Small theme parks, museums and shopping centres want a moving dinosaur that fits indoors and can also stand outside in rain and sun. The product is an animatronic Tyrannosaurus about 3 m long, standing on its two feet. When a visitor comes near, it plays a one-minute show: it snaps its jaw, turns its head, raises and lowers its neck, moves its arms and lashes its tail. It then returns to rest. It stands behind a barrier, but people do climb over. From 2 m away the hide must show no open joint at neck or tail. Staff must be able to replace any drive on site with hand tools.

The customer's control box stands apart. It supplies 24 V DC at up to 42 A, one run signal per motion and one return-to-rest signal, through a round shell-28 plug with two power and six signal poles. No higher voltage may enter the figure.

The maker is a builder of exhibition figures with metalworking, moulding, model-making, printing, finishing and electrical shops. Ordinary suppliers provide castings, machining, composites, plastics, textiles, drives and circuit boards.

| Target | Value |
|---|---|
| Output | 30 a year |
| Length | about 3 m |
| Space, all motion included | 3.5 x 1.2 m, 2.0 m high |
| Mass without control box | 140 kg at most |
| Rated power, all motions running | 330 W |
| Swing, end to end | jaw, arms, tail 25°; head 35°; neck 18° at least |
| One full cycle of a motion | 1.5 to 3 s |
| Child set on its back | 400 N |
| Side push, 1.4 m up | 250 N without tipping; two M12 floor anchors allowed |
| Tug on jaw or hand | 250 N without damage |
| Works cost | 4,500 euros at most |

---

## What the figure has to withstand

The show itself is light work. The hard cases are people: a child on the back, a push from the side, and a tug on the jaw or a hand. The neck is the hardest motion, because it carries the head far out in front. I allow 7 kg for head and jaw, 0.45 m ahead of the neck's axis, and 6 kg for the neck, 0.2 m ahead. Holding them takes 7 × 9.81 × 0.45 + 6 × 9.81 × 0.2 = 43 N m. Swinging them once every 2.4 s adds about 3 N m.

## A skeleton under a soft hide

A fibreglass shell could carry itself, but it must be split at every joint, and the brief forbids open joints at neck and tail. I choose a welded steel skeleton under a soft hide that stretches there.

Two spine rails of 40 x 40 x 2.5 tube slope down 25° toward the tail. Plates of 6 mm at chest and pelvis carry the shafts of neck, arms and tail. The legs are 50 x 50 x 3 tube. Suppose one leg took everything above the base and the child, about 1,200 N, at 450 mm from its foot. The stress would be 1,200 × 450 / 8,340 = 65 MPa, against 235 MPa for S235 steel.

## Standing on two feet

The tail must swing, so it can't be a third leg. The feet stand on an open frame, 1,320 x 440 mm, of 80 x 40 x 3 tube. At 106 kg, the loose figure tips at 1,040 × 0.22 / 1.4 = 163 N. To resist 250 N by itself, the frame would have to be 0.67 m wide. I keep it narrow and use the two anchors, through the cross member between the rails. One anchor alone, 310 mm from the tipping edge, needs to hold (350 − 229) / 0.31 = 0.4 kN.

## A child on a 6 mm hoop

Rod hoops of 6 mm hold the hide in shape. A bare hoop of 185 mm radius under 400 N at its crown sees about 0.15 × 400 × 185 / 21 = 530 MPa and folds. All six trunk hoops therefore get two 8 mm props each, welded to the inner faces of the spine rails, 42 mm apart. The rod between them sees at most 400 × 42 / 4 / 21 = 200 MPa.

A stringer under the crowns carries the child between the hoops. Midway over the widest gap, 268 mm, one of 6 mm would see 400 × 268 / 8 / 21 = 640 MPa and bend. It is 12 mm thick, and even with free ends it sees 400 × 268 / 4 / 170 = 158 MPa. The hoops lean 25° with the spine, so 169 N also acts along the back. The stringer shares it among all twelve props. The shortest stand 138 mm above the rails; they are the stiffest and take about 17 % each: 169 × 0.17 × 138 / 50 = about 80 MPa.

## Five motions without position control

Air cylinders need a compressor, and the control box gives only 24 V. Servo drives need encoders and controllers on five axes, which the cost aim doesn't favour. Wiper-type worm gearmotors are made in quantity, hold their position and contain a parking contact. Each turns one way and rocks its joint through a crank and link. The geometry sets the swing, so no control fault can drive a joint into a stop.

The crank also multiplies torque. The large motor gives 15 N m; coupled straight to the neck it would fail against 46. With a 25 mm crank on a 140 mm lever, and 10 % lost, it gives 76 N m.

| Joint | Crank / lever, mm | Swing | Torque, N m | Estimated need without hide, N m |
|---|---|---|---|---|
| Jaw | 20 / 80 | ±14.5° | 14 | 4 |
| Head | 25 / 72 | ±20.3° | 10 | 4 |
| Neck | 25 / 140 | ±10.3° | 76 | 46 |
| Arms | 20 / 75 | ±15.5° | 14 | 5 |
| Tail | 25 / 95 | ±15.3° | 51 | 10 |

Jaw, head and arms use a small motor of 4 N m. A large one in the skull would weigh 1.9 kg more and add 8 N m at the neck.

A sixth motor halfway down the tail would cost more and weigh more. Instead the outer tail hangs on a pin between two springs, follows the driven part, and stops at 8°.

## Bearings that forgive welded frames

Welded frames are never quite true. The four driven shafts, 20 mm in diameter, run in bought UCFL204 flange units. Each link has a PTFE-lined spherical bearing at both ends, which tilts and needs no grease. Jaw and outer tail turn on 12 mm stainless pins in oil-filled bronze bushes. Their seats are reamed after welding.

All ten link joints use the same pin, and two of the three link lengths each serve two drives. That keeps small batches cheap.

## How thirty a year are made

Most tube is sawn, rod is bent and plate laser cut, so the frames need hardly any dedicated tools. Hubs, sleeves and pins are turned. The frames are welded and painted.

Carving the hide by hand would repeat days of skilled work thirty times a year. I mould it in 23 pieces of self-skinning foam, each shaped so that halves and cores can draw out. The moulds are a large outlay to recover over several years. Claws and eyes are printed in resin; they are small and need no moulds.

## Where the hide bends

Seams beside the head, neck and tail joints lie on balls about those joints, so the foam behind a seam stays clear of the moving frame. The tail's root is foam and simply stretches. The neck moves most, so its skin is soft rubber in knitted cloth, 2.5 mm thick, which can fold on the closing side. Only the jaw and shoulders turn under an edge, with a 2 mm gap. Drains in belly and tail let condensation out.

## Power and cable

Rated power is 3 × 30 + 2 × 120 = 330 W. The worst current comes when one large motor starts at 27 A while the rest run: 27 + 5 + 3 × 1.3 = 36 A. The starts must therefore be staggered.

One 10 mm cable enters the left foot post, climbs inside the leg and ends at a fuse and relay board in an IP66 box on the spine. A 7 mm lead runs from there to each motor. The relays brake a motor when its run signal drops.

## Assembly and service

Weld and paint the frames, then press in the bushes. Build up head, neck and tail on the bench. Fit bearings, motors, the arm shaft, neck, skull and tail, then the electrics. Run the bare mechanism before gluing on the hide, because the hide closes everything in.

Two glued hatches in the right flank lie over the box and the trunk's drives. But the arms' motor sits outside the left chest plate, and the neck motor's bolts are turned from that side, so the left flank has a hatch too. It lies opposite the front hatch but is 142 mm long instead of 200, to clear the left thigh. The arms' motor is about 102 mm across and must be turned upright to pass. The motor that turns the head is reached through the neck seam. For the jaw's motor, the head's skin must be cut loose from its hoops and drawn off forward. Each job means slitting a seam, then gluing and painting it again.

## Check against the brief

- Length: met, 3.01 m.
- Space: met, within 3.5 x 1.2 x 2.0 m. The raised head reaches about 1.77 m. The tail tip reaches 0.48 m to each side even at its stop, and the lowered snout adds about 50 mm of length.
- Mass: met by estimate, 106 kg of 140; to be weighed.
- Supply: met, 330 W and, with staggered starts, 36 A of 42; nothing is above 24 V.
- Swings: met by geometry at 29° jaw, 41° head, 21° neck, 31° arms and 31° tail, against 25°, 35°, 18°, 25° and 25°.
- Cycle: 2.0 s for small motors and 2.4 s for large at rated load. The small ones are lightly loaded, and geared for 35 rpm at rated load they would miss the 1.5 s: at the arms' 1.5 N m they would turn at 35 × (16 − 1.5) / (16 − 4) = 42 rpm, or 1.4 s. They are therefore geared for 30 rpm at rated load and at most 40 rpm unloaded, which gives 1.5 s; to be tested.
- Return to rest: met by design. Each crank reaches its parking contact within one turn, 2.4 s; the signal lasts 3 s. It must come before the run signals drop, or both large motors would start at once and draw 2 × 27 = 54 A.
- Child: met along the ridge, on the six propped hoops and between them, with at most 200 MPa in a hoop and 158 MPa in the back stringer, against 235 MPa. Beside the ridge, outside the props, the bare hoops' bending isn't shown and must be worked out; if they fail, the props must stand wider.
- Side push: met with anchors, missed without them.
- Tug: missed. The steel limbs hold, but 250 N on a hand puts 250 × 0.41 / 3.75 = 27 N m on a worm wheel with a peak rating of 16. The jaw pulled down puts 24 on its own wheel; pulled sideways, it puts 250 × 0.46 / 2.88 = 40 on the head's. Jaw, head and arms must each get a clutch that slips below 16 N m, at extra cost, and re-engages at one angle only, or the parked position is lost. Jaw and head have only about 13 mm free beyond their link pins, so the fit there must still be checked. People climb over the barrier, so it can't keep fingers out of the jaw: the jaw's link must be sprung to give way as the mouth shuts, with force and travel to be worked out. A pull on the jaw stretches that link too, so the open jaw must get a stop, to be placed once that travel is known. The hand beyond the wrist is foam with glued claws: it must be pulled too, and get rods if it tears.
- Climbers: open. Stalled, the tail can push a person with 80 × 3.8 × 0.9 / 0.52 = 526 N at its outer pin, and the neck with 80 × 5.6 × 0.9 / 0.79 = 510 N at the snout.
- Hide at neck and tail: closed by design; its look in motion is to be tested. So is the neck skin's resistance, since the head drive has only about 6 N m to spare. The tail root's resistance must be worked out against the 41 N m that its drive has spare.
- Rain: to be tested. The motors are only IP53, so the hide is their real protection.
- Sun: not shown. The paint's fastness to light and the motors' heat inside the closed hide must be tested.
- Service with hand tools: to be tested, above all lifting out the motors of arms and tail.
- Cost: not costed; to be done before release. Stock gearmotors, the undriven tail end and the shared pins and links serve it; the moulds are the main risk, and the three clutches and the jaw's sprung link add to it.
- Output: thirty a year suits these processes; mould life is to be tested.

To the buyer: the model that follows doesn't yet have the three clutches, the jaw's sprung link and the jaw's stop. It can't be released for building until all of them are in. Can your control box stop the figure when someone passes the barrier? Otherwise tail and neck need a force limit too.

design.py (build123d, millimetres) builds the pieces and their assembly, and ends with product, the parts list, where each made piece names the folder of its shop programs. Its other words: bodies: what moves as one, the first standing still; joins: how the copies of a body hold; joints: a tree, each at 0 in the pose drawn; stops: copies that meet at the end of a range; loops: pins that close a linkage; springs: their two ends; cables: drawn only; order: each copy with the way it comes from, and how far; show: about six seconds of the product at work; slings: cloth or cord fast to two bodies; yearly: how many are made in a year; spec: the ratings, loads, sizes and flows of such a product; drives: what moves each axis. Part 1 of 3:

FILE: design.py
"""Animatronic Tyrannosaurus, 3 m: a welded steel skeleton with five crank drives, under a skin of foam."""
import cmath
import math
from bisect import bisect
from collections import namedtuple
from functools import cache
from itertools import accumulate, pairwise

from build123d import *


LEFT, RIGHT = -1, 1  # the sign of y
SIDES = (LEFT, RIGHT)

# ---------------------------------------------------------------- stock
Tube = namedtuple("Tube", "wide high wall")
BASE_TUBE = Tube(40, 80, 3)
POST_TUBE, SPINE_TUBE, FORK_TUBE = Tube(50, 50, 3), Tube(40, 40, 2.5), Tube(40, 60, 2.5)
BEAM_TUBE, SKULL_TUBE, TIP_TUBE = Tube(50, 40, 2), Tube(40, 30, 2), Tube(30, 30, 2)
PLATE, SOLE_PLATE, LEVER_PLATE, TRAY_SHEET = 6, 8, 10, 3
HOOP_ROD, HOOP_BEND, STRINGER_BEND = 6, 9, 30
BACK_ROD = 12  # the back stringer, which carries a child between the hoops
LIMB_TUBE, LIMB_WALL, LIMB_BEND = 20, 2.5, 40  # arms and jaw, for a pull of 250 N
TUBE_CORNER = 1.5  # walls
VENT = 6  # in tubes that welding closes
DRIVER = {6: 18, 8: 20}  # the hole that passes a socket for M6 and M8

# ---------------------------------------------------------------- base and legs
BASE_FRONT, BASE_LENGTH, BASE_WIDTH = 295, 1320, 440
LEG_Y = (BASE_WIDTH - BASE_TUBE.wide) / 2
SOLE = BASE_TUBE.high
FOOT_X = {LEFT: 1005, RIGHT: 1535}
ANCHOR_HOLE, ANCHOR_Y = 13.5, 90  # through the cross member, for two M12 floor anchors
FOOT_PLATE = (110, 80, 20)  # length, width, corner
ANKLE = {LEFT: (1060, 360), RIGHT: (1535, 320)}  # x, z
KNEE = {LEFT: (1030, 780), RIGHT: (1260, 740)}
HIP_LAP, LEG_WAY = 40, 76  # a thigh post past the hip; the channel for the posts
GUSSET = (90, 36)
GLAND_AT = (185, 200)  # along the left foot post and the left thigh post
GLAND_THREAD, GLAND_REACH, GLAND_BOSS, GLAND_HOLE = 16, 15, 34, 20  # a long thread lines boss and wall
CABLE = 10
LEAD, CABLE_SLIT = 7, 3  # a motor's lead; the slit that lets the left leg's skin on over the main cable
TOES = [(8, 7, 380, 190), (32, 11, 322, 176), (-26, 15, 272, 176)]  # turned out, drooping, length, height of the root
SCUTE_PITCH, SCUTE_RISE = 36, 4.5
TOE_PEG, HAND_PEG = (16, 25), (8, 10)  # diameter, length
TOE_ROD, TOE_BEND, TOE_SLIT = 10, 15, 8  # the rod that carries a toe and its claw; the slit that lets the toe down over it
TOE_STAND, TOE_REACH = 45, 15  # from the middle of the foot plate to where a rod stands on it; how far it runs past its toe
TOE_POCKET = (52, 130, 132, 194, 4)  # round the rods in the foot: ahead of its middle below and above a step, z of that step and of the top, draft

# ---------------------------------------------------------------- skeleton
# It is laid out along the spine: u runs down the back to the tail tip, w up from it.
SPINE_ORIGIN, SPINE_SLOPE = (780, 0, 1264), 25
SPINE_FROM, SPINE_TO, SPINE_Y = 100, 1060, 45
CHEST_Y = SPINE_Y + SPINE_TUBE.wide / 2
CROSS_W = (SPINE_TUBE.high + FORK_TUBE.high) / 2
HIP_U, HIP_W = 570, -(SPINE_TUBE.high + POST_TUBE.high) / 2
CROSS_TUBES = [(275, -CROSS_W), (1035, CROSS_W), (800, -CROSS_W)]
NECK_U, NECK_W = 30, -36
ARMS_U, ARMS_W = -35, -105
HEAD_U, JAW_U, TAIL_U, TIP_U = -280, -415, 1100, 1620
BEAM_LAP, TIP_LAP, TIP_GAP = 25, 58.5, 15  # a beam past its hub; the tip beam's nose; the tail beam short of the tip hinge
TIP_SWING = 8  # until that nose meets the tail beam's bore
NECK_BEAM_END, TIP_BEAM_END, TIP_ROD_END = -240, 1970, 2400
FORK_GAP = FORK_TUBE.high
FORK_FLOOR = NECK_W + BEAM_TUBE.high / 2 + PLATE
TAIL_FORK = CROSS_W + FORK_TUBE.high / 2
NECK_POST, TAIL_POST = (-208, 25), (1030, SPINE_Y)  # u, y
CHEST_OUTLINE = [(-100, -140), (-100, -72), (-32, 10), (300, 10), (300, -110), (268, -228), (112, -228)]  # u, w
CHEST_WINDOW = (105, -160, 110, 50)  # u, w, length, height
NECK_FLOOR_OUTLINE = [(-315, -62), (-245, -62), (-178, -28), (-178, 62), (-315, 62)]  # u, y
NECK_DECK_OUTLINE = [(-328, -94), (-306, -94), (-290, -62), (-245, -62), (-88, -40), (-88, 40), (-178, 62), (-290, 62), (-306, 94), (-328, 94)]  # its ears brace the hoop
TAIL_DECK_OUTLINE = [(1015, -62), (1135, -62), (1135, 62), (1015, 62)]
TAIL_FLOOR_OUTLINE = [(780, -62), (1135, -62), (1135, 62), (1060, 74), (1000, 74), (780, 62)]
SKULL_CROWN, SKULL_ROD, SKULL_BEND = 1641, 8, 12  # the top of the skull plate; the rod of the hoop that lies on it
SKULL_OUTLINE = [(380, 1444), (464, 1404), (492, 1466), (412, SKULL_CROWN), (336, SKULL_CROWN), (240, 1604), (240, 1562), (302, 1562)]  # x, z
PLATE_CORNER = 8
JAW_KEEL = (-76, -94)  # from the jaw's axis to its tube frame
JAW_FRAME = (360, 300, 150)  # x of its ends, of its taper and of the centre of its nose
SNOUT_FROM, SNOUT_TO = 80, 300
ARM_Y, ELBOW, WRIST = 212, (565, 1072), (375, 1182)
ARM_BLOCK = (20, 30, 40, 25)  # behind the shaft, ahead of it, width, thickness
ARM_FLATS = 15
TAIL_LUG = (52, 30)  # between its centres, width
SPRING_U, SPRING_Y, PEG_ROD, SPRING_PEG, HOOK_GROOVE = (1548, 1665), 37, 8, 86, (5, 3.5)
SPRING_OUTER, SPRING_WIRE, SPRING_COILS, SPRING_FREE = 14, 1.6, 40, 88
TIP_ROD, TIP_SOCKET = 8, (25.5, 15, 30, 30)  # spigot and collar: diameter, length
PROP_ROD = 8
BACK_PROPS = {"Back prop": (240, "BCD", 1), "Medium back prop": (200, "AE", 1), "Short back prop": (165, "F", -1)}  # length, trunk hoops, behind them or ahead
RAIL_GAP = SPINE_Y - SPINE_TUBE.wide / 2  # from the middle to each spine rail

# The sealed box and its board
BOX_U, BOX_W, BOX, BOX_HEIGHT, LID_HEIGHT, BOX_WALL, BOX_CORNER = 219, 90, (180, 130), 45, 15, 3, 8
LID_SCREW, LID_SCREWS, LID_INSERT = (4, 25), tuple(size - 2 * BOX_CORNER for size in BOX), 12
TRAY, BOARD, BOARD_HOLES, STANDOFF, STANDOFF_STUD = (140, 120), (136, 116, 1.6), (120, 37), 10, 6
ENTRY_PITCH, ENTRY_Z, ENTRY_REACH = 37, 20, 8
CHANNELS = {"jaw": (-1, -1), "head": (-1, 0), "arms": (-1, 1), "neck": (1, 1), "tail": (1, -1), "main": (1, 0)}  # the end and the row of each cable

# Hoops and the room that they hold open: place, half width, bottom, top
ROOM_FLATS = 20
SNOUT_HOOPS, SNOUT_STAY_Z = [(140, 37, 1519, 1627), (232, 51, 1505, 1641)], 1565
SKULL_HOOP, SKULL_CORNER, SKULL_HOOP_ENDS = (400, 78, 1400, SKULL_CROWN + SKULL_ROD), 45, {LEFT: 1515, RIGHT: 1592}  # z of its ends
NECK_HOOP, NECK_PAD = (-319, 100, -56, 195), (30, 10)  # the pad's width and thickness
TRUNK_HOOPS = [(108, 144, -298, 188), (330, 180, -334, 226), (432, 188, -342, 240), (700, 168, -318, 222), (810, 156, -276, 200), (1005, 122, -183, 161)]
LETTERED_HOOPS = dict(zip("ABCDEF", TRUNK_HOOPS))
TAIL_HOOPS = [(1320, 76, -132, 100), (1425, 66, -117, 86), (1530, 57, -102, 73)]
TIP_HOOPS = [(1760, 43, -80, 55), (1855, 37, -72, 47), (1950, 31, -64, 39)]
NECK_ROOM = [(-460, 108, -105, 215), (-320, 100, -86, 205), (-260, 107, -98, 190), (-140, 114, -170, 150)]
TRUNK_ROOM = [(-290, 103, -86, 195), (-200, 110, -125, 168), (-120, 118, -195, 144), (-50, 132, -242, 142), *TRUNK_HOOPS,
              (1025, 130, -177, 152), (1070, 129, -164, 138), (1140, 105, -148, 125), (1300, 80, -130, 100)]
TAIL_ROOM = [(1180, 89, -152, 118), *TAIL_HOOPS, TIP_HOOPS[0]]
TIP_ROOM = [TAIL_HOOPS[-2], TAIL_HOOPS[-1], *TIP_HOOPS, (2010, 23, -38, 28), (TIP_ROD_END + 2, 3.5, -4, 4)]
SNOUT_ROOM = [(55, 22, 1545, 1600), *SNOUT_HOOPS, (250, 52, 1504, 1642)]
SKULL_ROOM = [(246, 76, 1400, 1644), SKULL_HOOP, (600, 79, 1400, 1650)]
CRANK_ROOM = (94, 86, 10)  # round the jaw's crank and link: width, how far out from the middle, chamfer
CHEEK_ROOM = [(188, 64, 1400, 1481), (280, 89, 1400, 1517), (330, 106, 1400, 1517), (400, 113, 1400, 1517), (440, 113, 1400, 1517)]  # the jaw shuts into it
JAW_ROOM = [(275, 74, 1347, 1560), (600, 84, 1343, 1560)]

# ---------------------------------------------------------------- bearings and drives
BORE, SHAFT, HUB, HUB_PLAY = 20, 19.96, 32, 1
LONG_HUB, HEAD_HUB, ARM_HUB = (128, 16), (58, 52), (58, 44)  # length, place of the set screw or cross bolt
CROSS_BOLT = (6, 40)
LONG_SHAFT, SHORT_SHAFT = 240, 140
UNIT_HOLES, UNIT_LENGTH, UNIT_WIDTH, UNIT_FLANGE, UNIT_HEIGHT = 90, 113, 60, 11, 25.5  # flange bearing unit UCFL204
RING, RING_FROM, RING_TO, RING_SCREW = 29.6, 2.3, 33.3, 28.5  # its insert UC204
HINGE_BUSH = namedtuple("Bush", "bore seat flange length")(12, 16, 22, 14)
BUSH_FLANGE, BUSH_PRESS, RUNNING, END_PLAY, SLEEVE = 2, 0.05, 0.1, 0.4, 22  # a bush's bore closes by 0.04 as it is pressed in
LINK_BUSH = namedtuple("Spherical", "bore seat ball width")(10, 19, 16, 9)  # spherical plain bearing GE10C, ISO 12240-1; its outer ring is as wide as a link
PRESS, BOND = 0.04, 0.04  # the interference of a pressed pin; the play of a seat that takes retaining compound
HINGE_PLAY = 1  # between a hinge pin's clips and its welded fork
LEAD_IN, HOLE_LEAD, SLIP = 0.5, 0.4, 0.2
CRANK_Z, PIN_HEX, PIN_RISE, PIN_THREAD, PIN_STUD = 16, 14, 14, 8, 11
LINK_Z = CRANK_Z + LEVER_PLATE + PIN_RISE + (LINK_BUSH.width - PLATE) / 2
EYE, LINK_EYE, LINK_WIDTH, LEVER_BOSS, CHEEK_BOSS = 13, 15, 18, 23, 15
Clip = namedtuple("Clip", "groove outside thick")
LINK_CLIP, HINGE_CLIP = Clip(8, 16, 1), Clip(9, 18.5, 1.1)  # DIN 6799
CLIP_PLAY, CLIP_LAND = 0.05, 2.5
SET_SCREW = 6
Motor = namedtuple("Motor", "wheel boss case worm can can_from can_to pitch_circle screw nose shaft seat flats thread")
LARGE = Motor(52, 18, 42, 42, 38, 58, 185, 70, 8, 28, 16, 14, 11, 10)
SMALL = Motor(38, 14, 34, 30, 30, 45, 140, 50, 6, 22, 12, 10, 8.5, 8)
SOCKET, LEAD_PLUG, PLUG_GRIP = (12, 16, 10), 14, 0.06  # a gearmotor's socket: depth, width, height; how far the plug stands out; its seal's squeeze
MOTOR_SHAFT_END, MOTOR_BOLT, UNIT_BOLT = 39, 16, 30
HEXAGON = {6: (10, 4), 8: (13, 5.3), 10: (16, 6.4)}  # ISO 4017: across flats, head
PAN_HEAD = {3: (5.6, 2.4), 4: (8, 3.1)}  # ISO 7045: diameter, height
LOCK_NUT = {6: (5.2, 7), 8: (6.8, 9.2), 10: (8.4, 11.4)}  # ISO 7040: hexagon, overall

# ---------------------------------------------------------------- seams of the skin
# Its pieces are glued edge to edge and brushed over with silicone paint. It stretches and folds at neck and tail, and nothing slides there.
SEAM = 2  # round the jaw and the shoulders, which turn under the hide's edge
NECK_WALL = 2.5  # the neck moves most: it is knitted stretch cloth in soft rubber
# A seam beside a joint lies on a ball about it, so that the foam behind the seam never meets the moving frame
HEAD_BALL, NECK_BALL = (HEAD_U, 70, 165, 230), (NECK_U, NECK_W, 292, 292)  # u, w, radius across, radius along w
TAIL_BALL, TIP_BALL = (TAIL_U, -10, 185, 260), (TIP_U, -14, 98, 142)
NECK_SKIN_END, FLANK_END, BELLY_W = -120, 1030, -305  # where the neck's skin and the flanks end; where the belly meets the flanks
EYE_AT, EYE_RADIUS, EYE_SEAT, EYE_STEM = (322, 1612), 15, 97, 7
MOUTH = (78, 32, 250, 72)  # x and radius of its floor's front; x and half width of its back
MOUTH_FLOOR, MOUTH_LINING = [(-20, 1360), (130, 1378), (275, 1402)], 9
PALATE_RIM = 4
SHOULDER_CUP = [(74, 166), (78, 176), (80, 300)]  # radius, y
JAW_SWING, JAW_SKIRT = 15, 8  # the room left for the jaw each way; the thin edge that rides over the throat
HATCH, TAIL_HATCH, HATCH_TAPER = (219, -35, 200, 390, 40), (925, -55, 146, 270, 30), 4  # in the right flank: u, w, length, height, corner
LEFT_HATCH = (190, -35, 142, 390, 40)  # in the left flank; it ends short of the thigh
DRAIN, BELLY_DRAINS, TIP_DRAINS = 8, (780, 810), (1995, 2385)  # u of each low point, for condensation
GULLET = (162, 12, 68)  # radius about the jaw's axis, wall, height above that axis

# ---------------------------------------------------------------- the sculpt
# A row is one cross-section: x, z of its back, x, z of its belly, and its half width.
BAND_STEPS = 11
BAND = [step / BAND_STEPS for step in (0, 0.15, *range(1, BAND_STEPS), BAND_STEPS - 0.15)]  # the sections of one loft; close pairs lead it smoothly into the next
SKIN_TOLERANCE = 0.02  # the modelling tolerance of sculpted pieces
SKULL_ROWS = [
    (0, 1542, 1, 1534, 5), (4, 1558, 7, 1523, 26), (14, 1574, 18, 1512, 42), (41, 1604, 42, 1498, 58),
    (81, 1633, 82, 1484, 70), (130, 1647, 130, 1474, 80), (193, 1658, 190, 1468, 92), (247, 1665, 245, 1466, 104),
    (290, 1672, 285, 1460, 115), (330, 1680, 330, 1452, 126), (370, 1686, 375, 1448, 133), (440, 1683, 435, 1444, 135),
    (495, 1674, 470, 1444, 131), (545, 1654, 500, 1450, 122), (585, 1615, 530, 1480, 90)]
JAW_ROWS = [
    (16, 1374, 18, 1366, 5), (20, 1381, 30, 1340, 30), (36, 1386, 50, 1312, 48), (62, 1390, 80, 1302, 58),
    (103, 1397, 120, 1306, 67), (151, 1413, 170, 1317, 77), (203, 1440, 220, 1322, 89), (252, 1476, 265, 1323, 101),
    (290, 1498, 305, 1322, 111), (330, 1504, 340, 1321, 119), (400, 1506, 385, 1317, 126), (455, 1506, 425, 1310, 128),
    (500, 1496, 470, 1320, 112)]
BODY_ROWS = [
    (490, 1668, 350, 1326, 116), (535, 1655, 400, 1318, 126), (580, 1630, 450, 1300, 133), (625, 1591, 490, 1262, 139),
    (666, 1553, 520, 1215, 146), (717, 1502, 550, 1150, 156), (768, 1453, 582, 1080, 172), (820, 1434, 622, 1010, 190),
    (880, 1428, 712, 920, 208), (950, 1421, 818, 842, 224), (1031, 1409, 913, 786, 234), (1138, 1383, 1050, 705, 236),
    (1247, 1357, 1200, 640, 232), (1357, 1318, 1310, 620, 224), (1470, 1255, 1400, 632, 210), (1570, 1180, 1480, 652, 190),
    (1703, 1064, 1592, 636, 162), (1815, 973, 1707, 620, 140), (1933, 893, 1825, 577, 122), (2054, 817, 1944, 538, 108),
    (2176, 740, 2080, 500, 97), (2300, 661, 2215, 456, 85), (2426, 587, 2350, 412, 73), (2554, 512, 2490, 364, 62),
    (2683, 441, 2630, 319, 52), (2814, 376, 2770, 277, 42), (2947, 303, 2915, 232, 31), (2998, 268, 2976, 212, 25),
    (3010, 244, 2998, 212, 15), (3009, 228, 3006, 221, 3)]
# Legs and arms: front, then rear; from the sole and from the shoulder.
LEG_ROWS = {
    LEFT: [(925, 70, 1078, 70, 66), (895, 110, 1097, 115, 78), (885, 180, 1100, 180, 80), (905, 250, 1128, 250, 78),
           (937, 305, 1155, 310, 78), (952, 372, 1154, 372, 78), (952, 430, 1148, 428, 77), (948, 480, 1166, 490, 86),
           (918, 555, 1200, 570, 100), (903, 660, 1196, 650, 102), (892, 764, 1190, 695, 108), (915, 866, 1212, 712, 118),
           (955, 975, 1250, 720, 124), (1050, 1095, 1305, 738, 124), (1190, 1150, 1370, 775, 110), (1340, 1160, 1445, 850, 88),
           (1460, 1120, 1515, 915, 60), (1560, 1030, 1575, 975, 8)],
    RIGHT: [(1465, 70, 1608, 70, 66), (1438, 110, 1638, 115, 80), (1425, 180, 1630, 185, 82), (1436, 240, 1630, 240, 76),
            (1422, 295, 1648, 320, 78), (1385, 345, 1615, 378, 77), (1340, 392, 1575, 440, 82), (1270, 468, 1535, 520, 96),
            (1200, 550, 1505, 600, 102), (1130, 650, 1480, 680, 106), (1090, 770, 1478, 740, 114), (1080, 900, 1488, 790, 126),
            (1120, 1050, 1508, 835, 124), (1220, 1145, 1528, 875, 108), (1355, 1162, 1548, 915, 86), (1470, 1118, 1562, 945, 56),
            (1558, 1032, 1580, 980, 8)]}
ARM_ROWS = [
    (753, 1230, 760, 1222, 4), (731, 1246, 771, 1196, 26), (698, 1251, 769, 1164, 46), (661, 1237, 747, 1131, 56),
    (605, 1178, 665, 1088, 54), (578, 1148, 610, 1048, 48), (562, 1140, 563, 1004, 47), (545, 1145, 512, 1032, 45),
    (500, 1170, 450, 1088, 42), (440, 1198, 405, 1126, 34), (395, 1218, 378, 1140, 29), (352, 1216, 352, 1150, 24),
    (326, 1196, 332, 1166, 14), (321, 1183, 323, 1176, 3)]
FINGER_ROWS = [
    [(362, 1208, 366, 1180, 13), (325, 1208, 338, 1174, 16), (294, 1184, 318, 1162, 15), (282, 1150, 309, 1146, 13), (281, 1130, 307, 1130, 11)],
    [(368, 1196, 390, 1172, 13), (340, 1172, 370, 1150, 17), (322, 1150, 350, 1140, 14), (317, 1130, 343, 1130, 11)]]
PALATE_ROWS = [(60, 1512, 60, 1502, 8), (85, 1530, 85, 1484, 46), (130, 1530, 130, 1474, 60), (190, 1530, 190, 1463, 72),
               (240, 1530, 240, 1463, 78), (270, 1530, 270, 1470, 78)]
TONGUE_ROWS = [(70, 1366, 71, 1360, 4), (80, 1385, 84, 1350, 22), (115, 1395, 124, 1352, 36), (160, 1401, 168, 1360, 44),
               (205, 1408, 213, 1366, 48), (270, 1420, 278, 1376, 50)]
# A toe: share of its length, half height, half width.
TOE_ROWS = [(0.02, 78, 52), (0.2, 82, 62), (0.42, 66, 56), (0.6, 62, 57), (0.72, 51, 49), (0.85, 56, 54), (0.95, 47, 44), (1, 36, 31)]
# Claws, about the middle of their root.
TOE_CLAW_ROWS = [(0, 31, 0, -29, 25), (-30, 38, -20, -20, 25), (-66, 28, -42, -16, 20), (-92, 2, -68, -22, 12), (-102, -30, -97, -33, 2)]
HAND_CLAW_ROWS = [(-11, 0, 11, 0, 9), (-11, -14, 9, -12, 8), (-6, -30, 7, -26, 5), (3, -43, 6, -41, 1.5)]
# Lip lines, x and z from the front to the cheek.
UPPER_LIP = [(-20, 1500), (35, 1502), (82, 1493), (130, 1484), (190, 1479), (240, 1483), (275, 1480)]
LOWER_LIP = [(-20, 1372), (45, 1379), (103, 1389), (151, 1404), (203, 1430), (252, 1465), (275, 1479)]

# Swellings: x, z of the middle, half length, half height, slope, rise (a hollow if negative).
SKULL_SWELLS = [
    (326, 1666, 74, 34, 5, 26),  # brow
    (322, 1614, 60, 60, 0, -21),  # eye socket
    (322, 1612, 40, 37, 0, 23),  # lids
    (402, 1603, 25, 58, -8, -16),  # temple
    (160, 1580, 100, 48, 12, -8),  # hollow before the eye
    (52, 1594, 40, 24, 38, 7), (52, 1592, 24, 11, 38, -13),  # nostril
    (360, 1525, 95, 34, 12, 9),  # cheek bone
    (150, 1510, 150, 30, -6, 5),  # lip
    (478, 1580, 28, 75, -8, 8),  # ear
    *((x, z, 13, 13, 0, 3) for x, z in ((296, 1664), (320, 1673), (344, 1674), (368, 1672)))]  # knobs of the brow
JAW_SWELLS = [(370, 1425, 115, 58, 22, 12), (75, 1340, 55, 36, 0, 4)]
BODY_SWELLS = [
    (895, 1135, 190, 165, 0, 42),  # rib cage
    (790, 1300, 165, 115, 25, 56),  # shoulder
    (1520, 1000, 290, 190, -15, 42), (1310, 1170, 360, 170, -10, 30),  # hip
    (1680, 800, 190, 110, -15, 10), (492, 1490, 34, 80, -10, 9),  # root of the tail, jowl
    (496, 1512, 18, 44, 0, -10)]  # hollow of the ear
LEG_SWELLS = {
    LEFT: [(1130, 600, 85, 115, 0, 20), (975, 600, 60, 150, 8, 9), (1060, 350, 75, 70, 0, 11), (1130, 800, 260, 70, 18, 14)],
    RIGHT: [(1440, 540, 80, 120, 30, 18), (1270, 570, 60, 150, 38, 9), (1560, 310, 75, 70, 0, 11), (1280, 790, 220, 80, 10, 14)]}
ARM_SWELLS = [(685, 1205, 90, 50, 45, 8), (510, 1105, 70, 42, -35, 6)]

# Folds: how many, depth (a ridge if negative), half width, the first one's three points (x, z), and the last one's.
SKULL_FOLDS = [
    (1, 8, 10, (60, 1566, 140, 1620, 215, 1612)), (1, 11, 11, (185, 1622, 238, 1590, 240, 1530)),
    (1, 4, 6, (293, 1604, 322, 1638, 351, 1604)), (2, 4, 6, (293, 1620, 322, 1585, 351, 1620), (280, 1616, 322, 1568, 364, 1616)),  # rings of the lids
    (1, -6, 9, (350, 1662, 377, 1608, 350, 1545)), (1, -6, 9, (262, 1645, 262, 1585, 330, 1545)),  # rim of the eye socket
    (1, 8, 10, (462, 1670, 434, 1570, 442, 1470)), (1, 5, 8, (275, 1570, 335, 1535, 420, 1560)),
    (2, 3, 7, (265, 1535, 345, 1512, 430, 1535), (275, 1505, 350, 1494, 435, 1505)),
    (7, 1.5, 7, (70, 1560, 66, 1530, 68, 1495), (225, 1570, 222, 1530, 226, 1485))]
JAW_FOLDS = [
    (1, 8, 11, (470, 1440, 400, 1385, 315, 1325)),
    (8, 2.5, 8, (190, 1405, 170, 1365, 140, 1325), (420, 1475, 385, 1425, 325, 1370))]
BODY_FOLDS = [
    (5, 7, 9, (552, 1660, 505, 1490, 470, 1290), (668, 1560, 600, 1420, 560, 1230)),  # neck
    (5, 5, 9, (705, 1520, 630, 1410, 575, 1260), (800, 1440, 705, 1370, 620, 1280)),
    (1, 14, 13, (735, 1150, 860, 1000, 1070, 1095)), (1, 10, 12, (700, 1100, 830, 958, 990, 985)),  # under the ribs
    (1, 8, 12, (655, 1085, 780, 935, 940, 870)), (2, 4, 10, (800, 1110, 885, 1040, 1010, 1095), (830, 1120, 895, 1075, 975, 1115)),
    (4, 3, 10, (740, 1385, 785, 1345, 800, 1280), (835, 1400, 890, 1350, 905, 1280)), (1, 6, 11, (650, 1310, 750, 1378, 865, 1388)),  # shoulder
    (9, 4, 10, (680, 1060, 645, 1020, 615, 985), (950, 880, 925, 820, 900, 765)),  # across the chest
    (4, 4, 10, (1225, 740, 1195, 680, 1165, 625), (1380, 790, 1335, 700, 1290, 605)),  # groin
    (1, 4, 12, (1600, 730, 2200, 500, 2940, 255)),  # edge of the tail's underside
    (7, 4, 10, (870, 1390, 850, 1230, 815, 1050), (1120, 1350, 1080, 1220, 990, 1060)),  # ribs
    (8, 4, 10, (1190, 1370, 1180, 1290, 1150, 1170), (1600, 1160, 1590, 1080, 1560, 990)),  # back
    (3, 6, 10, (1530, 1010, 1590, 1030, 1670, 1070), (1480, 840, 1570, 880, 1690, 960)),  # behind the thigh
    (6, 4, 10, (1440, 790, 1390, 700, 1330, 625), (1750, 980, 1720, 800, 1640, 640)),
    (27, 3, 10, (1850, 960, 1815, 770, 1725, 600), (2965, 305, 2955, 255, 2928, 215))]  # tail
LEG_FOLDS = {
    LEFT: [(1, 12, 14, (940, 610, 1080, 715, 1330, 750)), (1, 8, 11, (965, 965, 1130, 1035, 1420, 1010)),
           (3, 6, 10, (905, 690, 1010, 770, 1200, 770), (920, 810, 1030, 850, 1230, 815)),
           (6, 7, 10, (950, 900, 1060, 885, 1190, 830), (1160, 1010, 1280, 985, 1410, 925)),
           (2, 5, 9, (1060, 1070, 1230, 1075, 1480, 1050), (1130, 1120, 1270, 1122, 1440, 1100)),
           (7, 3, 10, (940, 480, 1050, 455, 1165, 485), (905, 240, 1010, 205, 1110, 215))],
    RIGHT: [(1, 12, 14, (1150, 610, 1300, 690, 1485, 700)), (1, 8, 11, (1100, 980, 1260, 1045, 1490, 1020)),
            (7, 7, 10, (1110, 700, 1260, 760, 1450, 745), (1120, 960, 1280, 1000, 1470, 950)),
            (7, 3, 10, (1300, 430, 1430, 445, 1550, 500), (1425, 215, 1530, 190, 1635, 200))]}
ARM_FOLDS = [(3, 3, 7, (600, 1180, 625, 1130, 660, 1085), (560, 1145, 572, 1085, 580, 1020)),
             (4, 2.5, 7, (535, 1152, 515, 1100, 490, 1050), (415, 1212, 402, 1172, 390, 1132))]


# ---------------------------------------------------------------- places
SPINE = Location(SPINE_ORIGIN, (0, SPINE_SLOPE, 0))
FACING = {LEFT: Rot(90, 0, 0), RIGHT: Rot(-90, 0, 0)}  # turns z toward that side
OVER = Rot(180, 0, 0)
ACROSS = Plane.YZ.location
ON_FACE = (Align.CENTER, Align.CENTER, Align.MIN)
UNDER_FACE = (Align.CENTER, Align.CENTER, Align.MAX)


def spine(u, y, w):
    return SPINE * Pos(u, y, w)


def point(place, x=0, y=0, z=0):
    return list((place * Pos(x, y, z)).position)


def way(place, x=0, y=0, z=1):
    return list((place * Pos(x, y, z)).position - place.position)


def side_view(place):
    return place.position.X, place.position.Z


def heading(a, b):
    return math.degrees(math.atan2(b[1] - a[1], b[0] - a[0]))


def along(a, b, y):
    """At a in the side view, with x toward b and z to the left."""
    return Pos(a[0], y, a[1]) * FACING[LEFT] * Rot(0, 0, heading(a, b))


class Drive:
    """A crank and rocker at mid swing. base lies on the joint's axis in the plane of the motor's bosses, z along the motor's shaft.
    The motor stands on the chord of the lever's arc, so that both strokes take the same time; stroke: the one in which it parks."""

    def __init__(self, base, size, crank, lever, link, lever_angle, hand, can_angle, stroke=1):
        self.base, self.size, self.throw, self.arm, self.length = base, size, crank, lever, link
        out = cmath.rect(1, math.radians(lever_angle))
        pin, shaft = lever * out, out * complex(math.sqrt(lever ** 2 - crank ** 2), hand * link)
        span = abs(pin - shaft)
        elbow = shaft + (pin - shaft) / span * cmath.rect(crank, stroke * math.acos((span ** 2 + crank ** 2 - link ** 2) / (2 * span * crank)))

        def place(at, z, toward=1):
            return base * Location((at.real, at.imag, z), math.degrees(cmath.phase(toward)))
        self.motor = place(shaft, 0) * Rot(0, 0, can_angle)
        self.park = can_angle - math.degrees(cmath.phase(elbow - shaft))  # from the crank's throw to the flats of the parked shaft
        self.bolts = [self.motor * Rot(0, 0, a) * Pos(size.pitch_circle / 2, 0, PLATE) for a in (60, 180, 300)]
        self.socket = self.motor * Pos(size.wheel + SOCKET[0], -size.wheel / 2, -size.boss - size.case / 2)
        self.crank = place(shaft, CRANK_Z, elbow - shaft)
        self.lever = place(0j, CRANK_Z, out)
        self.link = place(elbow, LINK_Z, pin - elbow)
        self.pins = [place(at, 0) for at in (elbow, pin)]


SKULL_W = FORK_FLOOR + FORK_GAP + PLATE - CRANK_Z - LEVER_PLATE - SKULL_TUBE.high / 2
JAW_X, JAW_Z = side_view(spine(JAW_U, 0, SKULL_W))
CHEEK_Y = SKULL_TUBE.wide / 2 + CRANK_Z
JAW_HINGE, TIP_HINGE = Pos(JAW_X, 0, JAW_Z) * FACING[LEFT], spine(TIP_U, 0, 0)
JAW = Drive(JAW_HINGE * Pos(0, 0, SKULL_TUBE.wide / 2), SMALL, 20, 80, 130, 172, -1, -35)
HEAD = Drive(spine(HEAD_U, 0, FORK_FLOOR + FORK_GAP + PLATE) * OVER, SMALL, 25, 72, 130, 60.5, -1, -30)
NECK = Drive(spine(NECK_U, CHEST_Y + PLATE, NECK_W) * FACING[LEFT], LARGE, 25, 140, 190, -90, 1, 60)
ARMS = Drive(spine(ARMS_U, -CHEST_Y - PLATE, ARMS_W) * FACING[RIGHT], SMALL, 20, 75, 190, 65, -1, -30)
TAIL = Drive(spine(TAIL_U, 0, -TAIL_FORK - PLATE), LARGE, 25, 95, 150, 234.5, -1, 150, -1)  # its crank parks between the spine rails, where it lifts off
DRIVES = {"jaw": JAW, "head": HEAD, "arms": ARMS, "neck": NECK, "tail": TAIL}
SMALL_DRIVES, LARGE_DRIVES = [JAW, HEAD, ARMS], [NECK, TAIL]
LINK_PINS = [pin for drive in DRIVES.values() for pin in drive.pins]

# The four shafts: middle, and how far out the bearing units stand.
PIVOTS = {"head": (spine(HEAD_U, 0, FORK_FLOOR + FORK_GAP / 2) * Rot(0, 0, 90), FORK_GAP / 2 + PLATE),
          "arms": (spine(ARMS_U, 0, ARMS_W) * FACING[RIGHT], CHEST_Y + PLATE),
          "neck": (spine(NECK_U, 0, NECK_W) * FACING[LEFT], CHEST_Y + PLATE),
          "tail": (spine(TAIL_U, 0, 0) * Rot(0, 0, -90), TAIL_FORK + PLATE)}
UNITS = [middle * Rot(0, turn, 0) * Pos(0, 0, out) for middle, out in PIVOTS.values() for turn in (0, 180)]
UNIT_BOLTS = [unit * Pos(side * UNIT_HOLES / 2, 0, 0) for unit in UNITS for side in SIDES]
HEAD_HUB_AT = PIVOTS["head"][0] * Pos(0, 0, -HEAD_HUB[0] / 2) * Rot(0, 0, -50)
LONG_HUBS = [middle * Rot(0, 180, 0) * Pos(0, 0, out - PLATE - HUB_PLAY - LONG_HUB[0]) for middle, out in (PIVOTS["neck"], PIVOTS["tail"])]
TIP_SOCKET_AT = spine(TIP_BEAM_END, 0, 0) * ACROSS
SET_SCREWS = [place * Pos(0, SHAFT / 2 + SET_SCREW, z) * FACING[RIGHT]
              for places, z in ((UNITS, RING_SCREW), ([HEAD_HUB_AT], HEAD_HUB[1]), (LONG_HUBS, LONG_HUB[1])) for place in places]
HINGES = [(JAW_HINGE, CHEEK_Y, LEVER_PLATE), (TIP_HINGE, BEAM_TUBE.high / 2, PLATE)]  # middle, half the fork's gap, its cheeks
HINGE_CLIPS = [middle * Rot(turn, 0, 0) * Pos(0, 0, half + cheek + HINGE_PLAY / 2) for middle, half, cheek in HINGES for turn in (0, 180)]

HIP = side_view(spine(HIP_U, 0, HIP_W))
POST_LINE = {side: [(FOOT_X[side], SOLE + SOLE_PLATE), ANKLE[side], KNEE[side], HIP] for side in SIDES}
POSTS = {side: [along(a, b, side * LEG_Y) for a, b in pairwise(POST_LINE[side])] for side in SIDES}
GLANDS = [post * Pos(at, 0, -POST_TUBE.high / 2 - LEVER_PLATE) * OVER for post, at in zip(POSTS[LEFT][::2], GLAND_AT)]
CHEST_PLATES = {LEFT: spine(0, -CHEST_Y, 0) * FACING[LEFT], RIGHT: spine(0, CHEST_Y + PLATE, 0) * FACING[LEFT]}
NECK_FLOOR_AT, NECK_DECK_AT = spine(0, 0, FORK_FLOOR - PLATE), spine(0, 0, FORK_FLOOR + FORK_GAP)
TAIL_FLOOR_AT, TAIL_DECK_AT = spine(0, 0, -TAIL_FORK - PLATE), spine(0, 0, TAIL_FORK)
SKULL_PLATE_AT = Pos(0, -SKULL_TUBE.wide / 2, 0) * FACING[LEFT]
NECK_BEAM_AT, SPINE_RAILS_AT = spine(NECK_BEAM_END, 0, NECK_W), {side: spine(SPINE_FROM, side * SPINE_Y, 0) for side in SIDES}
PROPS = {name: [spine(u + behind * (HOOP_ROD + PROP_ROD) / 2, side * (RAIL_GAP - PROP_ROD / 2), top - HOOP_ROD / 2 - length)
                for u, _, _, top in map(LETTERED_HOOPS.get, hoops) for side in SIDES] for name, (length, hoops, behind) in BACK_PROPS.items()}
NECK_PADS = [spine(NECK_HOOP[0], 0, sum(NECK_HOOP[2:]) / 2) * Rot(turn, 0, 0) for turn in (0, 180)]
BOX_AT = spine(BOX_U, RAIL_GAP, BOX_W) * FACING[RIGHT]
BOARD_POSTS, LID_POSTS = ([BOX_AT * Pos(a * x / 2, b * y / 2, 0) for a in SIDES for b in SIDES] for x, y in (BOARD_HOLES, LID_SCREWS))
BOARD_AT = BOX_AT * Pos(0, 0, BOX_WALL + STANDOFF)
ENTRIES = {name: BOX_AT * Pos(end * BOX[0] / 2, row * ENTRY_PITCH, ENTRY_Z) * Rot(0, end * 90, 0) for name, (end, row) in CHANNELS.items()}
TERMINALS = {name: entry * Pos(0, 0, (BOARD[0] - BOX[0]) / 2 - 3) for name, entry in ENTRIES.items()}
EYES = [Pos(EYE_AT[0], side * EYE_SEAT, EYE_AT[1]) * FACING[side] for side in SIDES]
SHOULDER = side_view(PIVOTS["arms"][0])
ARM_BLOCKS = [along(SHOULDER, ELBOW, side * ARM_Y) for side in SIDES]
CROSS_BOLT_Z = CHEST_Y - HUB_PLAY - ARM_HUB[1]
CROSS_BOLT_AT, ARM_HUB_AT = along(SHOULDER, ELBOW, -CROSS_BOLT_Z) * ACROSS, along(SHOULDER, ELBOW, HUB_PLAY - CHEST_Y) * OVER
ARM_ENDS = [spine(ARMS_U, side * (ARM_Y + ARM_BLOCK[3] / 2), ARMS_W) * FACING[side] for side in SIDES]
FINGER_TIPS = [((rows[-1][0] + rows[-1][2]) / 2, rows[-1][1]) for rows in FINGER_ROWS]
TOE_ROOTS = {side: [Pos(FOOT_X[side], side * LEG_Y, z) * Rot(0, 0, -side * out) * Rot(0, -droop, 0) for out, droop, _, z in TOES] for side in SIDES}
TOE_PLANES = [[Pos(FOOT_X[side], side * LEG_Y, 0) * Rot(0, 0, -side * toe[0]) * FACING[LEFT] for side in SIDES] for toe in TOES]
TOE_TIPS = {side: [root * Pos(-toe[2], 0, 0) for root, toe in zip(TOE_ROOTS[side], TOES)] for side in SIDES}
PLUG = (38, 85)  # diameter, length
PLUG_AT = Pos(1330, 155, PLUG[0] / 2) * ACROSS


# ---------------------------------------------------------------- sculpting
def fair(rows, pitch):
    """Rows in bands, on curves that pass through the given ones and never overshoot them."""
    steps = [math.hypot(max(math.dist(a[:2], b[:2]), math.dist(a[2:4], b[2:4])), b[4] - a[4]) for a, b in pairwise(rows)]
    rates = [[(v - u) / h for u, v in zip(a, b)] for (a, b), h in zip(pairwise(rows), steps)]
    slopes = [rates[0], *([2 * p * q / (p + q) if p * q > 0 else 0 for p, q in zip(a, b)] for a, b in pairwise(rates)), rates[-1]]
    run = [0, *accumulate(steps)]
    count, out = max(round(run[-1] / pitch / BAND_STEPS), 1), []
    for i in [*(band + share for band in range(count) for share in BAND), count]:
        k = min(bisect(run, run[-1] * i / count), len(steps)) - 1
        h = steps[k]
        t = (run[-1] * i / count - run[k]) / h
        out.append([(1 + 2 * t) * (1 - t) ** 2 * a + t * (1 - t) ** 2 * h * p + t * t * (3 - 2 * t) * b + t * t * (t - 1) * h * q
                    for a, b, p, q in zip(rows[k], rows[k + 1], slopes[k], slopes[k + 1])])
    return out


def relief(swells=(), folds=()):
    """How far the skin stands off its plain body at x, z. The folds of a family wander a little, as carved ones do."""
    grooves = []
    for count, depth, width, *curves in folds:
        for k in range(count):
            share = [(k + 0.22 * math.sin(2.4 * k + 1.9 * (i // 2))) / max(count - 1, 1) for i in range(6)]
            c = [a + (b - a) * s for a, b, s in zip(curves[0], curves[-1], share)]
            start, middle, end = complex(*c[:2]), complex(*c[2:4]), complex(*c[4:])
            line = [start * (1 - t) * (1 - 2 * t) + middle * 4 * t * (1 - t) + end * t * (2 * t - 1) for t in (i / 12 for i in range(13))]
            xs, zs = [p.real for p in line], [p.imag for p in line]
            grooves.append((min(xs) - 3 * width, max(xs) + 3 * width, min(zs) - 3 * width, max(zs) + 3 * width, line, depth, width))

    def height(x, z):
        here, total = complex(x, z), 0
        for sx, sz, length, high, slope, rise in swells:
            off = (here - complex(sx, sz)) * cmath.rect(1, -math.radians(slope))
            total += rise * max(1 - (off.real / length) ** 2 - (off.imag / high) ** 2, 0) ** 2
        for x0, x1, z0, z1, line, depth, width in grooves:
            if x0 < x < x1 and z0 < z < z1:
                feet = [min(max(((here - a) / (b - a)).real, 0), 1) for a, b in pairwise(line)]
                away, along = min((abs(a + (b - a) * t - here), (i + t) / 12) for i, ((a, b), t) in enumerate(zip(pairwise(line), feet)))
                total -= depth * (1 - (2 * along - 1) ** 4) * math.exp(-(away / width) ** 2)
        return total
    return height


def closed_loft(rings):
    """Lofts, band by band, rings that are open at the belly, and so can't twist round a bend; then shuts that strip and both ends."""
    curves = [Edge.make_spline(ring, [(ring[1] - ring[-1]) / 2, (ring[0] - ring[-2]) / 2], parameters=list(range(len(ring))), scale=False) for ring in rings]
    faces = [Face(Wire([curves[k], Edge.make_line(rings[k][-1], rings[k][0])])) for k in (0, -1)]
    for first, last in pairwise(range(0, len(rings), len(BAND))):
        band = Shell.make_loft([Wire([curve]) for curve in curves[first:last + 1]]).face()
        rims = [min(band.edges(), key=lambda e: (e @ 0 + e @ 1 - rings[first][k] - rings[last][k]).length) for k in (0, -1)]
        faces += [band, Face.make_surface_from_curves(*(rim if rim.is_forward else rim.reversed() for rim in rims))]
    return Solid(Shell(faces))


def sculpt(rows, height=None, pitch=7, points=40, full=(2.2, 2.2), widest=0.5, span=(-math.inf, math.inf)):
    """A lofted body, alike on both sides of y = 0. full: 2 is an ellipse and 4 nearly square, toward back and belly;
    widest: where the widest line lies between them; span: the stretch of x that is wanted."""
    rows, sections, n = fair(rows, pitch), [], len(BAND)
    wanted = [k for k, row in enumerate(rows) if span[0] <= (row[0] + row[2]) / 2 <= span[1]]
    for x0, z0, x1, z1, half in rows[n * (wanted[0] // n):n * math.ceil(wanted[-1] / n) + 1]:
        depth = math.hypot(x1 - x0, z1 - z0)
        dx, dz, fine = (x1 - x0) / depth, (z1 - z0) / depth, []
        for k in range(601):
            cos, sin = math.cos(k * math.pi / 600), math.sin(k * math.pi / 600)
            power, reach = (full[0], widest) if cos > 0 else (full[1], 1 - widest)
            r = (abs(cos) ** power + abs(sin) ** power) ** (-1 / power)
            fine.append(complex(depth * (widest - reach * r * cos), half * r * sin))
        run, side = [0, *accumulate(abs(b - a) for a, b in pairwise(fine))], []
        for k in range(points):
            s = run[-1] * (k + 0.5) / points
            i = bisect(run, s) - 1
            way = (fine[i + 1] - fine[i]) / (run[i + 1] - run[i])
            p = fine[i] + way * (s - run[i])
            if height:
                p += 1j * way * height(x0 + dx * p.real, z0 + dz * p.real)
            side.append((x0 + dx * p.real, p.imag, z0 + dz * p.real))
        ring = side[::-1] + [(x, -y, z) for x, y, z in side]
        sections.append([Vector(p) for p in ring])
    return closed_loft(sections)


@cache
def skull_form():
    return sculpt(SKULL_ROWS, relief(SKULL_SWELLS, SKULL_FOLDS), 5.5, 64, full=(2.7, 3.2), widest=0.68)


@cache
def jaw_form(under=0, start=0):
    height = relief(JAW_SWELLS, JAW_FOLDS)
    return sculpt(JAW_ROWS, lambda x, z: height(x, z) - under, 6.5, 48, full=(3.4, 2.4), widest=0.34, span=(start, math.inf))


@cache
def body_form(start, end, points, under=0):
    height = relief(BODY_SWELLS, BODY_FOLDS)
    return sculpt(BODY_ROWS, lambda x, z: height(x, z) - under, 8.5, points, full=(2.1, 2.2), span=(start, end))


@cache
def leg_form(side):
    return Pos(0, side * LEG_Y, 0) * sculpt(LEG_ROWS[side][::-1], relief(LEG_SWELLS[side], LEG_FOLDS[side]), 8.5, 60)


@cache
def toe_form(length):
    """A toe from the middle of the foot along -x, with pads below and a row of scutes on top."""
    rows = [(-length * share, high, -length * share, -high, half) for share, high, half in TOE_ROWS]

    def scutes(x, z):
        return SCUTE_RISE * math.sin(2 * math.pi * x / SCUTE_PITCH) * min(max(z / 50, 0), 1) ** 2
    return sculpt(rows, scutes, 5.5, 16)


# ---------------------------------------------------------------- what the skin is cut with
def zone(x=(-500, 3500), y=(-600, 600), z=(-600, 2000)):
    return Solid.make_box(x[1] - x[0], y[1] - y[0], z[1] - z[0], Plane((x[0], y[0], z[0])))


def beyond(y, side):
    """All that lies on that side of a plane across y."""
    return zone(y=sorted((y, side * 600)))


def ball(u, w, across, up, gap=0):
    """What the seam beside a joint lies on, about the spine's origin."""
    with BuildPart() as part:
        with BuildSketch(Plane.YZ.offset(u)), Locations((0, w)):
            Circle(across + gap) if across == up else Ellipse(across + gap, up + gap)
            Rectangle(2 * across, 3 * up, align=(Align.MIN, Align.CENTER), mode=Mode.INTERSECT)
        revolve(axis=Axis((u, 0, 0), (0, 0, 1)))
    return part.part


def room(rows, corner=None):
    """A hollow along x, of flats that lie on the hoops; arched at top and bottom unless it has a corner radius."""
    spokes = [cmath.rect(1 / math.cos(math.pi / ROOM_FLATS), (2 * k + 1) * math.pi / ROOM_FLATS) for k in range(ROOM_FLATS)]
    rings = []
    for x, half, bottom, top in rows:
        r = corner or half
        rings.append([(x, r * s.real + math.copysign(half - r, s.real), r * s.imag + (top - r if s.imag > 0 else bottom + r)) for s in spokes])
    flats = [[a[k - 1], a[k], b[k], b[k - 1]] for a, b in pairwise(rings) for k in range(ROOM_FLATS)]
    return Solid(Shell([Face(Wire.make_polygon(corners)) for corners in (rings[0][::-1], *flats, rings[-1])]))


def below(lip, rise=0):
    """All that lies under a lip line."""
    line = [(x, z + rise) for x, z in lip]
    with BuildPart() as part:
        with BuildSketch(Plane.XZ):
            with BuildLine():
                for k in range(0, len(line) - 1, 2):
                    ThreePointArc(*line[k:k + 3])
                Polyline(line[-1], (700, line[-1][1]), (700, 1200), (line[0][0], 1200), line[0])
            make_face()
        extrude(amount=300, both=True)
    return part.part


def mouth_plan():
    front, radius, back, half = MOUTH
    with BuildPart() as part:
        with BuildSketch(Plane.XY.offset(1300)):
            with BuildLine():
                Polyline((front, radius), (back, half), (back + 50, half), (back + 50, -half), (back, -half), (front, -radius))
                ThreePointArc((front, -radius), (front - 0.8 * radius, 0), (front, radius))
            make_face()
        extrude(amount=300)
    return part.part


def mouth_trough():
    return mouth_plan() - below(MOUTH_FLOOR)


def head_socket(gap):
    return SPINE * (ball(*HEAD_BALL, gap) + zone(x=(HEAD_U - 20, 0)))


def crank_room():
    """A shallow bed in the head's left wall, for the jaw's crank and link; it is open below."""
    (width, out, edge), (x, z) = CRANK_ROOM, side_view(JAW.motor)
    with BuildPart() as part:
        with BuildSketch(Plane.XZ.offset(CHEEK_Y)), Locations((x, z - JAW.length)):
            SlotCenterToCenter(2 * JAW.length, width, rotation=90)
        extrude(amount=out - CHEEK_Y)
        chamfer(part.edges().group_by(Axis.Y)[0], edge)
    return part.part


def head_room():
    return room(SNOUT_ROOM) + room(SKULL_ROOM, SKULL_CORNER) + room(CHEEK_ROOM, 4) + crank_room() + head_socket(0)


def jaw_turned(angle):
    return JAW_HINGE * Rot(0, 0, angle) * JAW_HINGE.inverse()


def jaw_room():
    """A cup for the cheeks, a pocket that grips the tube frame, and room for the throat when the mouth is wide open."""
    end, taper, nose = JAW_FRAME
    half, radius = CHEEK_Y + LEVER_PLATE + LIMB_TUBE, LIMB_BEND + LIMB_TUBE / 2
    with BuildPart() as part:
        with BuildSketch(Plane.XY.offset(JAW_Z + JAW_KEEL[1])):
            with BuildLine():
                Polyline((nose, radius), (taper, half), (end, half), (end, -half), (taper, -half), (nose, -radius))
                ThreePointArc((nose, -radius), (nose - radius, 0), (nose, radius))
            make_face()
        extrude(amount=LIMB_TUBE / 2, both=True)
        chamfer(part.edges().group_by(Axis.Z)[0], LIMB_TUBE / 4)
        add([room(JAW_ROOM, 30), head_socket(SEAM + 1), jaw_turned(-JAW_SWING) * head_socket(SEAM) & jaw_form(JAW_SKIRT, JAW_FRAME[1])])
    return part.part


def hatch_way(hatch, side=RIGHT):
    u, w, *size = hatch
    with BuildPart() as part:
        with BuildSketch(Plane(spine(u, side * CHEST_Y, w) * FACING[side])):
            RectangleRounded(*size)
        extrude(amount=250, taper=-HATCH_TAPER)
    return part.part


def drain(u):
    return Solid.make_cylinder(DRAIN / 2, 600, Plane((u, 0, 0), (1, 1, 0), (0, 0, -1)))


def leg_way(side, y0, y1):
    """The channel round a leg's posts, from y0 to y1 out from the middle."""
    with BuildPart() as part:
        with BuildSketch(Plane.XZ.offset(-side * (y0 + y1) / 2)):
            for a, b in pairwise(POST_LINE[side]):
                length = math.dist(a, b) + (HIP_LAP / 2 if b == HIP else 2)
                with Locations(Location(a, heading(a, b)) * Pos(length / 2, 0)):
                    SlotCenterToCenter(length, LEG_WAY)
        extrude(amount=(y1 - y0) / 2, both=True)
    return part.part


def toe_pocket(side):
    """The toes' rods rise and fan out in it; the toes cover its mouth."""
    heel, front, step, top, lean = TOE_POCKET
    outer, inner = (side * front * math.tan(math.radians(toe[0])) for toe in TOES[1:])
    margin = side * 0.8 * TOE_ROD
    with BuildPart() as part:
        with BuildSketch(Plane.XZ):
            Polygon((0, SOLE), (0, top), (-front, top), (-front, step), (-heel, step), (-heel, SOLE), align=None)
        extrude(amount=front, both=True, taper=lean)
        with BuildSketch():
            Polygon((0, margin), (-front, outer + margin), (-front, inner - margin), (0, -margin), align=None)
        extrude(amount=2 * top, dir=UP, mode=Mode.INTERSECT)
    return Pos(FOOT_X[side], side * LEG_Y, 0) * part.part


def toe_bed(length):
    """A slit from the sole up to a toe's axis. It grips the rod, and is glued shut beneath it."""
    depth = max(high for _, high, _ in TOE_ROWS)
    with BuildPart() as part:
        with BuildSketch(Plane.YZ.offset(-TOE_STAND)), Locations((0, -depth / 2)):
            SlotCenterToCenter(depth, TOE_SLIT, rotation=90)
        extrude(amount=-length)
    return part.part


def toe_beds(side):
    return [root * toe_bed(toe[2]) for root, toe in zip(TOE_ROOTS[side], TOES)]


def leg_room(side):
    with BuildPart() as part:
        add(leg_way(side, LEG_Y - POST_TUBE.high / 2, LEG_Y + POST_TUBE.high / 2))
        with Locations((FOOT_X[side], side * LEG_Y, SOLE)):
            Box(FOOT_PLATE[0] + 2, FOOT_PLATE[1] + 2, 2 * SOLE_PLATE)
        add(toe_pocket(side))
        if side == LEFT:
            with Locations(GLANDS[0]):
                Cylinder(GLAND_BOSS / 2 + 3, 56)
                Cylinder(CABLE / 2 + 1, 90, align=ON_FACE)
            add(cable_slit())
    return part.part


def cable_slit():
    """From the cable's hole to the front edge of the left leg's inner skin; it is glued shut behind the cable."""
    return Pos(GLANDS[0].position) * zone((-250, 0), (-POST_TUBE.high / 2 - LEVER_PLATE, 90), (-CABLE_SLIT / 2, CABLE_SLIT / 2))


def flank_room(side):
    with BuildPart() as part:
        add([SPINE * belly_room(), leg_way(side, -10, 330)])
        with Locations(PIVOTS["arms"][0]):
            Cylinder((BORE + SEAM) / 2, 660)
    return part.part


def arm_room():
    """A bed for the left arm's tube, block, screw and shaft."""
    behind, ahead, width, thickness = ARM_BLOCK
    with BuildPart() as part:
        with BuildSketch(Plane.XZ.offset(ARM_Y)):
            for a, b in pairwise((SHOULDER, ELBOW, WRIST)):
                with Locations(Location(a, heading(a, b)) * Pos(math.dist(a, b) / 2, 0)):
                    SlotCenterToCenter(math.dist(a, b) + 2, 1.8 * LIMB_TUBE)
        extrude(amount=LIMB_TUBE / 2, both=True)
        with Locations(ARM_BLOCKS[0] * Pos((ahead - behind) / 2, 0, 0)):
            Box(behind + ahead + 2, width + 2, thickness)
        with Locations(ARM_ENDS[0]):
            Cylinder(14, 9, align=ON_FACE)
            Cylinder(0.97 * BORE / 2, 70, align=UNDER_FACE)  # tight on the shaft, against rain
    return part.part


# ---------------------------------------------------------------- the skin's outer shapes
def head_form():
    with BuildPart() as part:
        add(skull_form())
        add(below(UPPER_LIP), mode=Mode.SUBTRACT)
        with Locations(EYES):
            Cylinder(EYE_RADIUS, 60, align=ON_FACE, mode=Mode.SUBTRACT)
    return part.part


def chin_form():
    """Where the jaw would meet the head, it is stepped in and slides inside the cheeks."""
    lap = room([(x, half - SEAM, bottom, top + 20) for x, half, bottom, top in CHEEK_ROOM], 4)
    clear = jaw_turned(JAW_SWING) * below(UPPER_LIP, -SEAM) & jaw_turned(-JAW_SWING) * below(UPPER_LIP, -SEAM)
    return jaw_form() & (below(LOWER_LIP) & (clear + lap + zone(x=(-100, CHEEK_ROOM[0][0] - 30))))


@cache
def neck_form():
    return body_form(0, 760, 56) & SPINE * (ball(*HEAD_BALL) + zone(x=(HEAD_U - 10, NECK_SKIN_END)))


@cache
def trunk_form():
    return body_form(540, 1990, 104) & SPINE * (zone(x=(NECK_SKIN_END, TAIL_U + 10)) + ball(*NECK_BALL) + ball(*TAIL_BALL))


@cache
def flank_form():
    cup = turned([(0, SHOULDER_CUP[0][1]), *SHOULDER_CUP, (0, SHOULDER_CUP[-1][1])])
    return trunk_form() - [SPINE * zone(z=(-600, BELLY_W)), SPINE * zone(x=(FLANK_END, TIP_U)), hatch_way(HATCH), hatch_way(TAIL_HATCH), hatch_way(LEFT_HATCH, LEFT),
                           *(spine(ARMS_U, 0, ARMS_W) * FACING[side] * cup for side in SIDES)]


def belly_form():
    return SPINE.inverse() * trunk_form()


def root_form():
    return belly_form() & zone(x=(FLANK_END, TIP_U))

def tail_form():
    return SPINE.inverse() * body_form(1780, 3100, 32) & zone(x=(TAIL_U, TIP_U - 10))


def tail_room():
    return room(TAIL_ROOM) + ball(*TAIL_BALL) + zone(x=(TAIL_U - 200, TAIL_U + 100))


def tip_form():
    return SPINE.inverse() * body_form(1780, 3100, 32) & (zone(x=(TIP_U - 10, 2600)) + ball(*TIP_BALL))


@cache
def thigh_form(side):
    """A whole leg, from the rail to where it sinks into the trunk."""
    return leg_form(side) - zone(z=(0, SOLE)) - trunk_form()


def toes_form(side):
    with BuildPart() as part:
        for root, toe in zip(TOE_ROOTS[side], TOES):
            add(root * toe_form(toe[2]))
        with Locations([tip * ACROSS for tip in TOE_TIPS[side]]):
            Cylinder(TOE_PEG[0] / 2, 2 * TOE_PEG[1] + 2, mode=Mode.SUBTRACT)
        add(toe_beds(side), mode=Mode.SUBTRACT)
    return part.part


@cache
def arm_form():
    """The left arm with its two fingers."""
    with BuildPart() as part:
        with Locations((0, -ARM_Y, 0)):
            add(sculpt(ARM_ROWS, relief(ARM_SWELLS, ARM_FOLDS), 7, 24))
            for rows in FINGER_ROWS:
                add(sculpt(rows, points=14))
        with Locations([(x, -ARM_Y, z) for x, z in FINGER_TIPS]):
            Cylinder(HAND_PEG[0] / 2, 2 * HAND_PEG[1] + 1, rotation=(0, 0, 45), mode=Mode.SUBTRACT)
        add(beyond(-SHOULDER_CUP[0][1] - SEAM, RIGHT), mode=Mode.SUBTRACT)
    return part.part


def palate_form():
    with BuildPart() as part:
        add(zone() - below(UPPER_LIP, -PALATE_RIM))
        add(sculpt(PALATE_ROWS, pitch=15, points=12, widest=0.4))
        add(mouth_plan() & zone(x=(0, SKULL_ROOM[0][0])), mode=Mode.INTERSECT)
    return part.part


def tongue_form():
    """The floor of the mouth, the tongue, and the wall of the gullet that rises into the head."""
    radius, _, height = GULLET
    with BuildPart() as part:
        add(below(MOUTH_FLOOR, MOUTH_LINING))
        with Locations(JAW_HINGE):
            Cylinder(radius, 400)
        add(sculpt(TONGUE_ROWS, pitch=10, points=12))
        add(mouth_plan() & zone(z=(0, JAW_Z + height)), mode=Mode.INTERSECT)
    return part.part


def tongue_room():
    with BuildPart() as part:
        add(below(MOUTH_FLOOR))
        with Locations(JAW_HINGE):
            Cylinder(GULLET[0] - GULLET[1], 400)
    return part.part


# ---------------------------------------------------------------- pieces: skin
def skin(form, hollow, half=None):
    """One moulding: an outer shape, or a half of it, less its hollow."""
    with BuildPart() as part:
        add(form)
        if half:
            add(half, mode=Mode.INTERSECT, clean=False)
        add(hollow, mode=Mode.SUBTRACT, clean=False)
    for element in (*part.faces(), *part.edges(), *part.vertices()):
        element.wrapped.TShape().Tolerance(SKIN_TOLERANCE)
    return part.part


def mirrored(piece):
    with BuildPart() as part:
        add(piece)
        mirror(about=Plane.XZ, mode=Mode.REPLACE)
    return part.part


def make_head_skin():
    return skin(head_form(), head_room())


def make_jaw_skin():
    return skin(chin_form(), jaw_room() + mouth_trough())


def make_palate():
    return skin(palate_form(), zone() - below(UPPER_LIP))


def make_tongue():
    return skin(tongue_form(), tongue_room())


@cache
def neck_room():
    """It leaves a thin wall, with a flange turned in at each end to take the glue."""
    between = ball(*HEAD_BALL, -NECK_WALL) + zone(x=(HEAD_U - 10, NECK_SKIN_END)) - ball(*NECK_BALL, NECK_WALL)
    return (body_form(0, 760, 56, NECK_WALL) & SPINE * between) + SPINE * (room(NECK_ROOM) + ball(*NECK_BALL))


def make_neck_skin(side):
    return skin(neck_form(), neck_room(), beyond(0, side))


def make_neck_pad():
    """A strip of sheet foam round half of the neck's hoop, which keeps the neck's skin off the steel."""
    (_, half, bottom, top), (width, thick) = NECK_HOOP, NECK_PAD
    with BuildPart() as part:
        with BuildSketch(Plane.YZ):
            SlotOverall(top - bottom + 2 * thick, 2 * (half + thick), rotation=90)
            SlotOverall(top - bottom, 2 * half, rotation=90, mode=Mode.SUBTRACT)
        extrude(amount=width / 2, both=True)
        split(bisect_by=Plane.XY)
    return part.part


def make_flank(side):
    return skin(flank_form(), flank_room(side), beyond(0, side))


def make_hatch(hatch, side=RIGHT):
    return skin(trunk_form(), SPINE * room(TRUNK_ROOM), hatch_way(hatch, side))


def belly_room():
    return room(TRUNK_ROOM) + [drain(u) for u in BELLY_DRAINS]


def make_belly():
    return skin(belly_form(), belly_room(), zone(z=(-600, BELLY_W)))


def make_root_skin():
    return skin(root_form(), room(TRUNK_ROOM))


def make_tail_skin():
    return skin(tail_form(), tail_room() + ball(*TIP_BALL))


def make_tip_skin():
    return skin(tip_form(), room(TIP_ROOM) + [drain(u) for u in TIP_DRAINS])


def make_leg_skin(side, facing):
    return skin(thigh_form(side), leg_room(side), beyond(side * LEG_Y, facing))


def make_toes(side):
    return skin(toes_form(side), leg_form(side))


@cache
def make_arm_skin(side, facing):
    if side == RIGHT:
        return mirrored(make_arm_skin(LEFT, -facing))
    return skin(arm_form(), arm_room(), beyond(-ARM_Y, facing))


def make_toe_claw():
    with BuildPart() as part:
        add(sculpt(TOE_CLAW_ROWS, pitch=10, points=14))
        with Locations(ACROSS):
            Cylinder(TOE_PEG[0] / 2 - SLIP, TOE_PEG[1], align=ON_FACE)
        with Locations(Plane.YZ.offset(TOE_PEG[1])):
            CounterSinkHole(TOE_ROD / 2 + SLIP, TOE_ROD / 2 + 2 * LEAD_IN, TOE_PEG[1] + TOE_REACH + 3, counter_sink_angle=90)
    return part.part


def make_hand_claw():
    with BuildPart() as part:
        add(sculpt(HAND_CLAW_ROWS, points=14))
        Cylinder(HAND_PEG[0] / 2 - SLIP, HAND_PEG[1], align=ON_FACE)
    return part.part
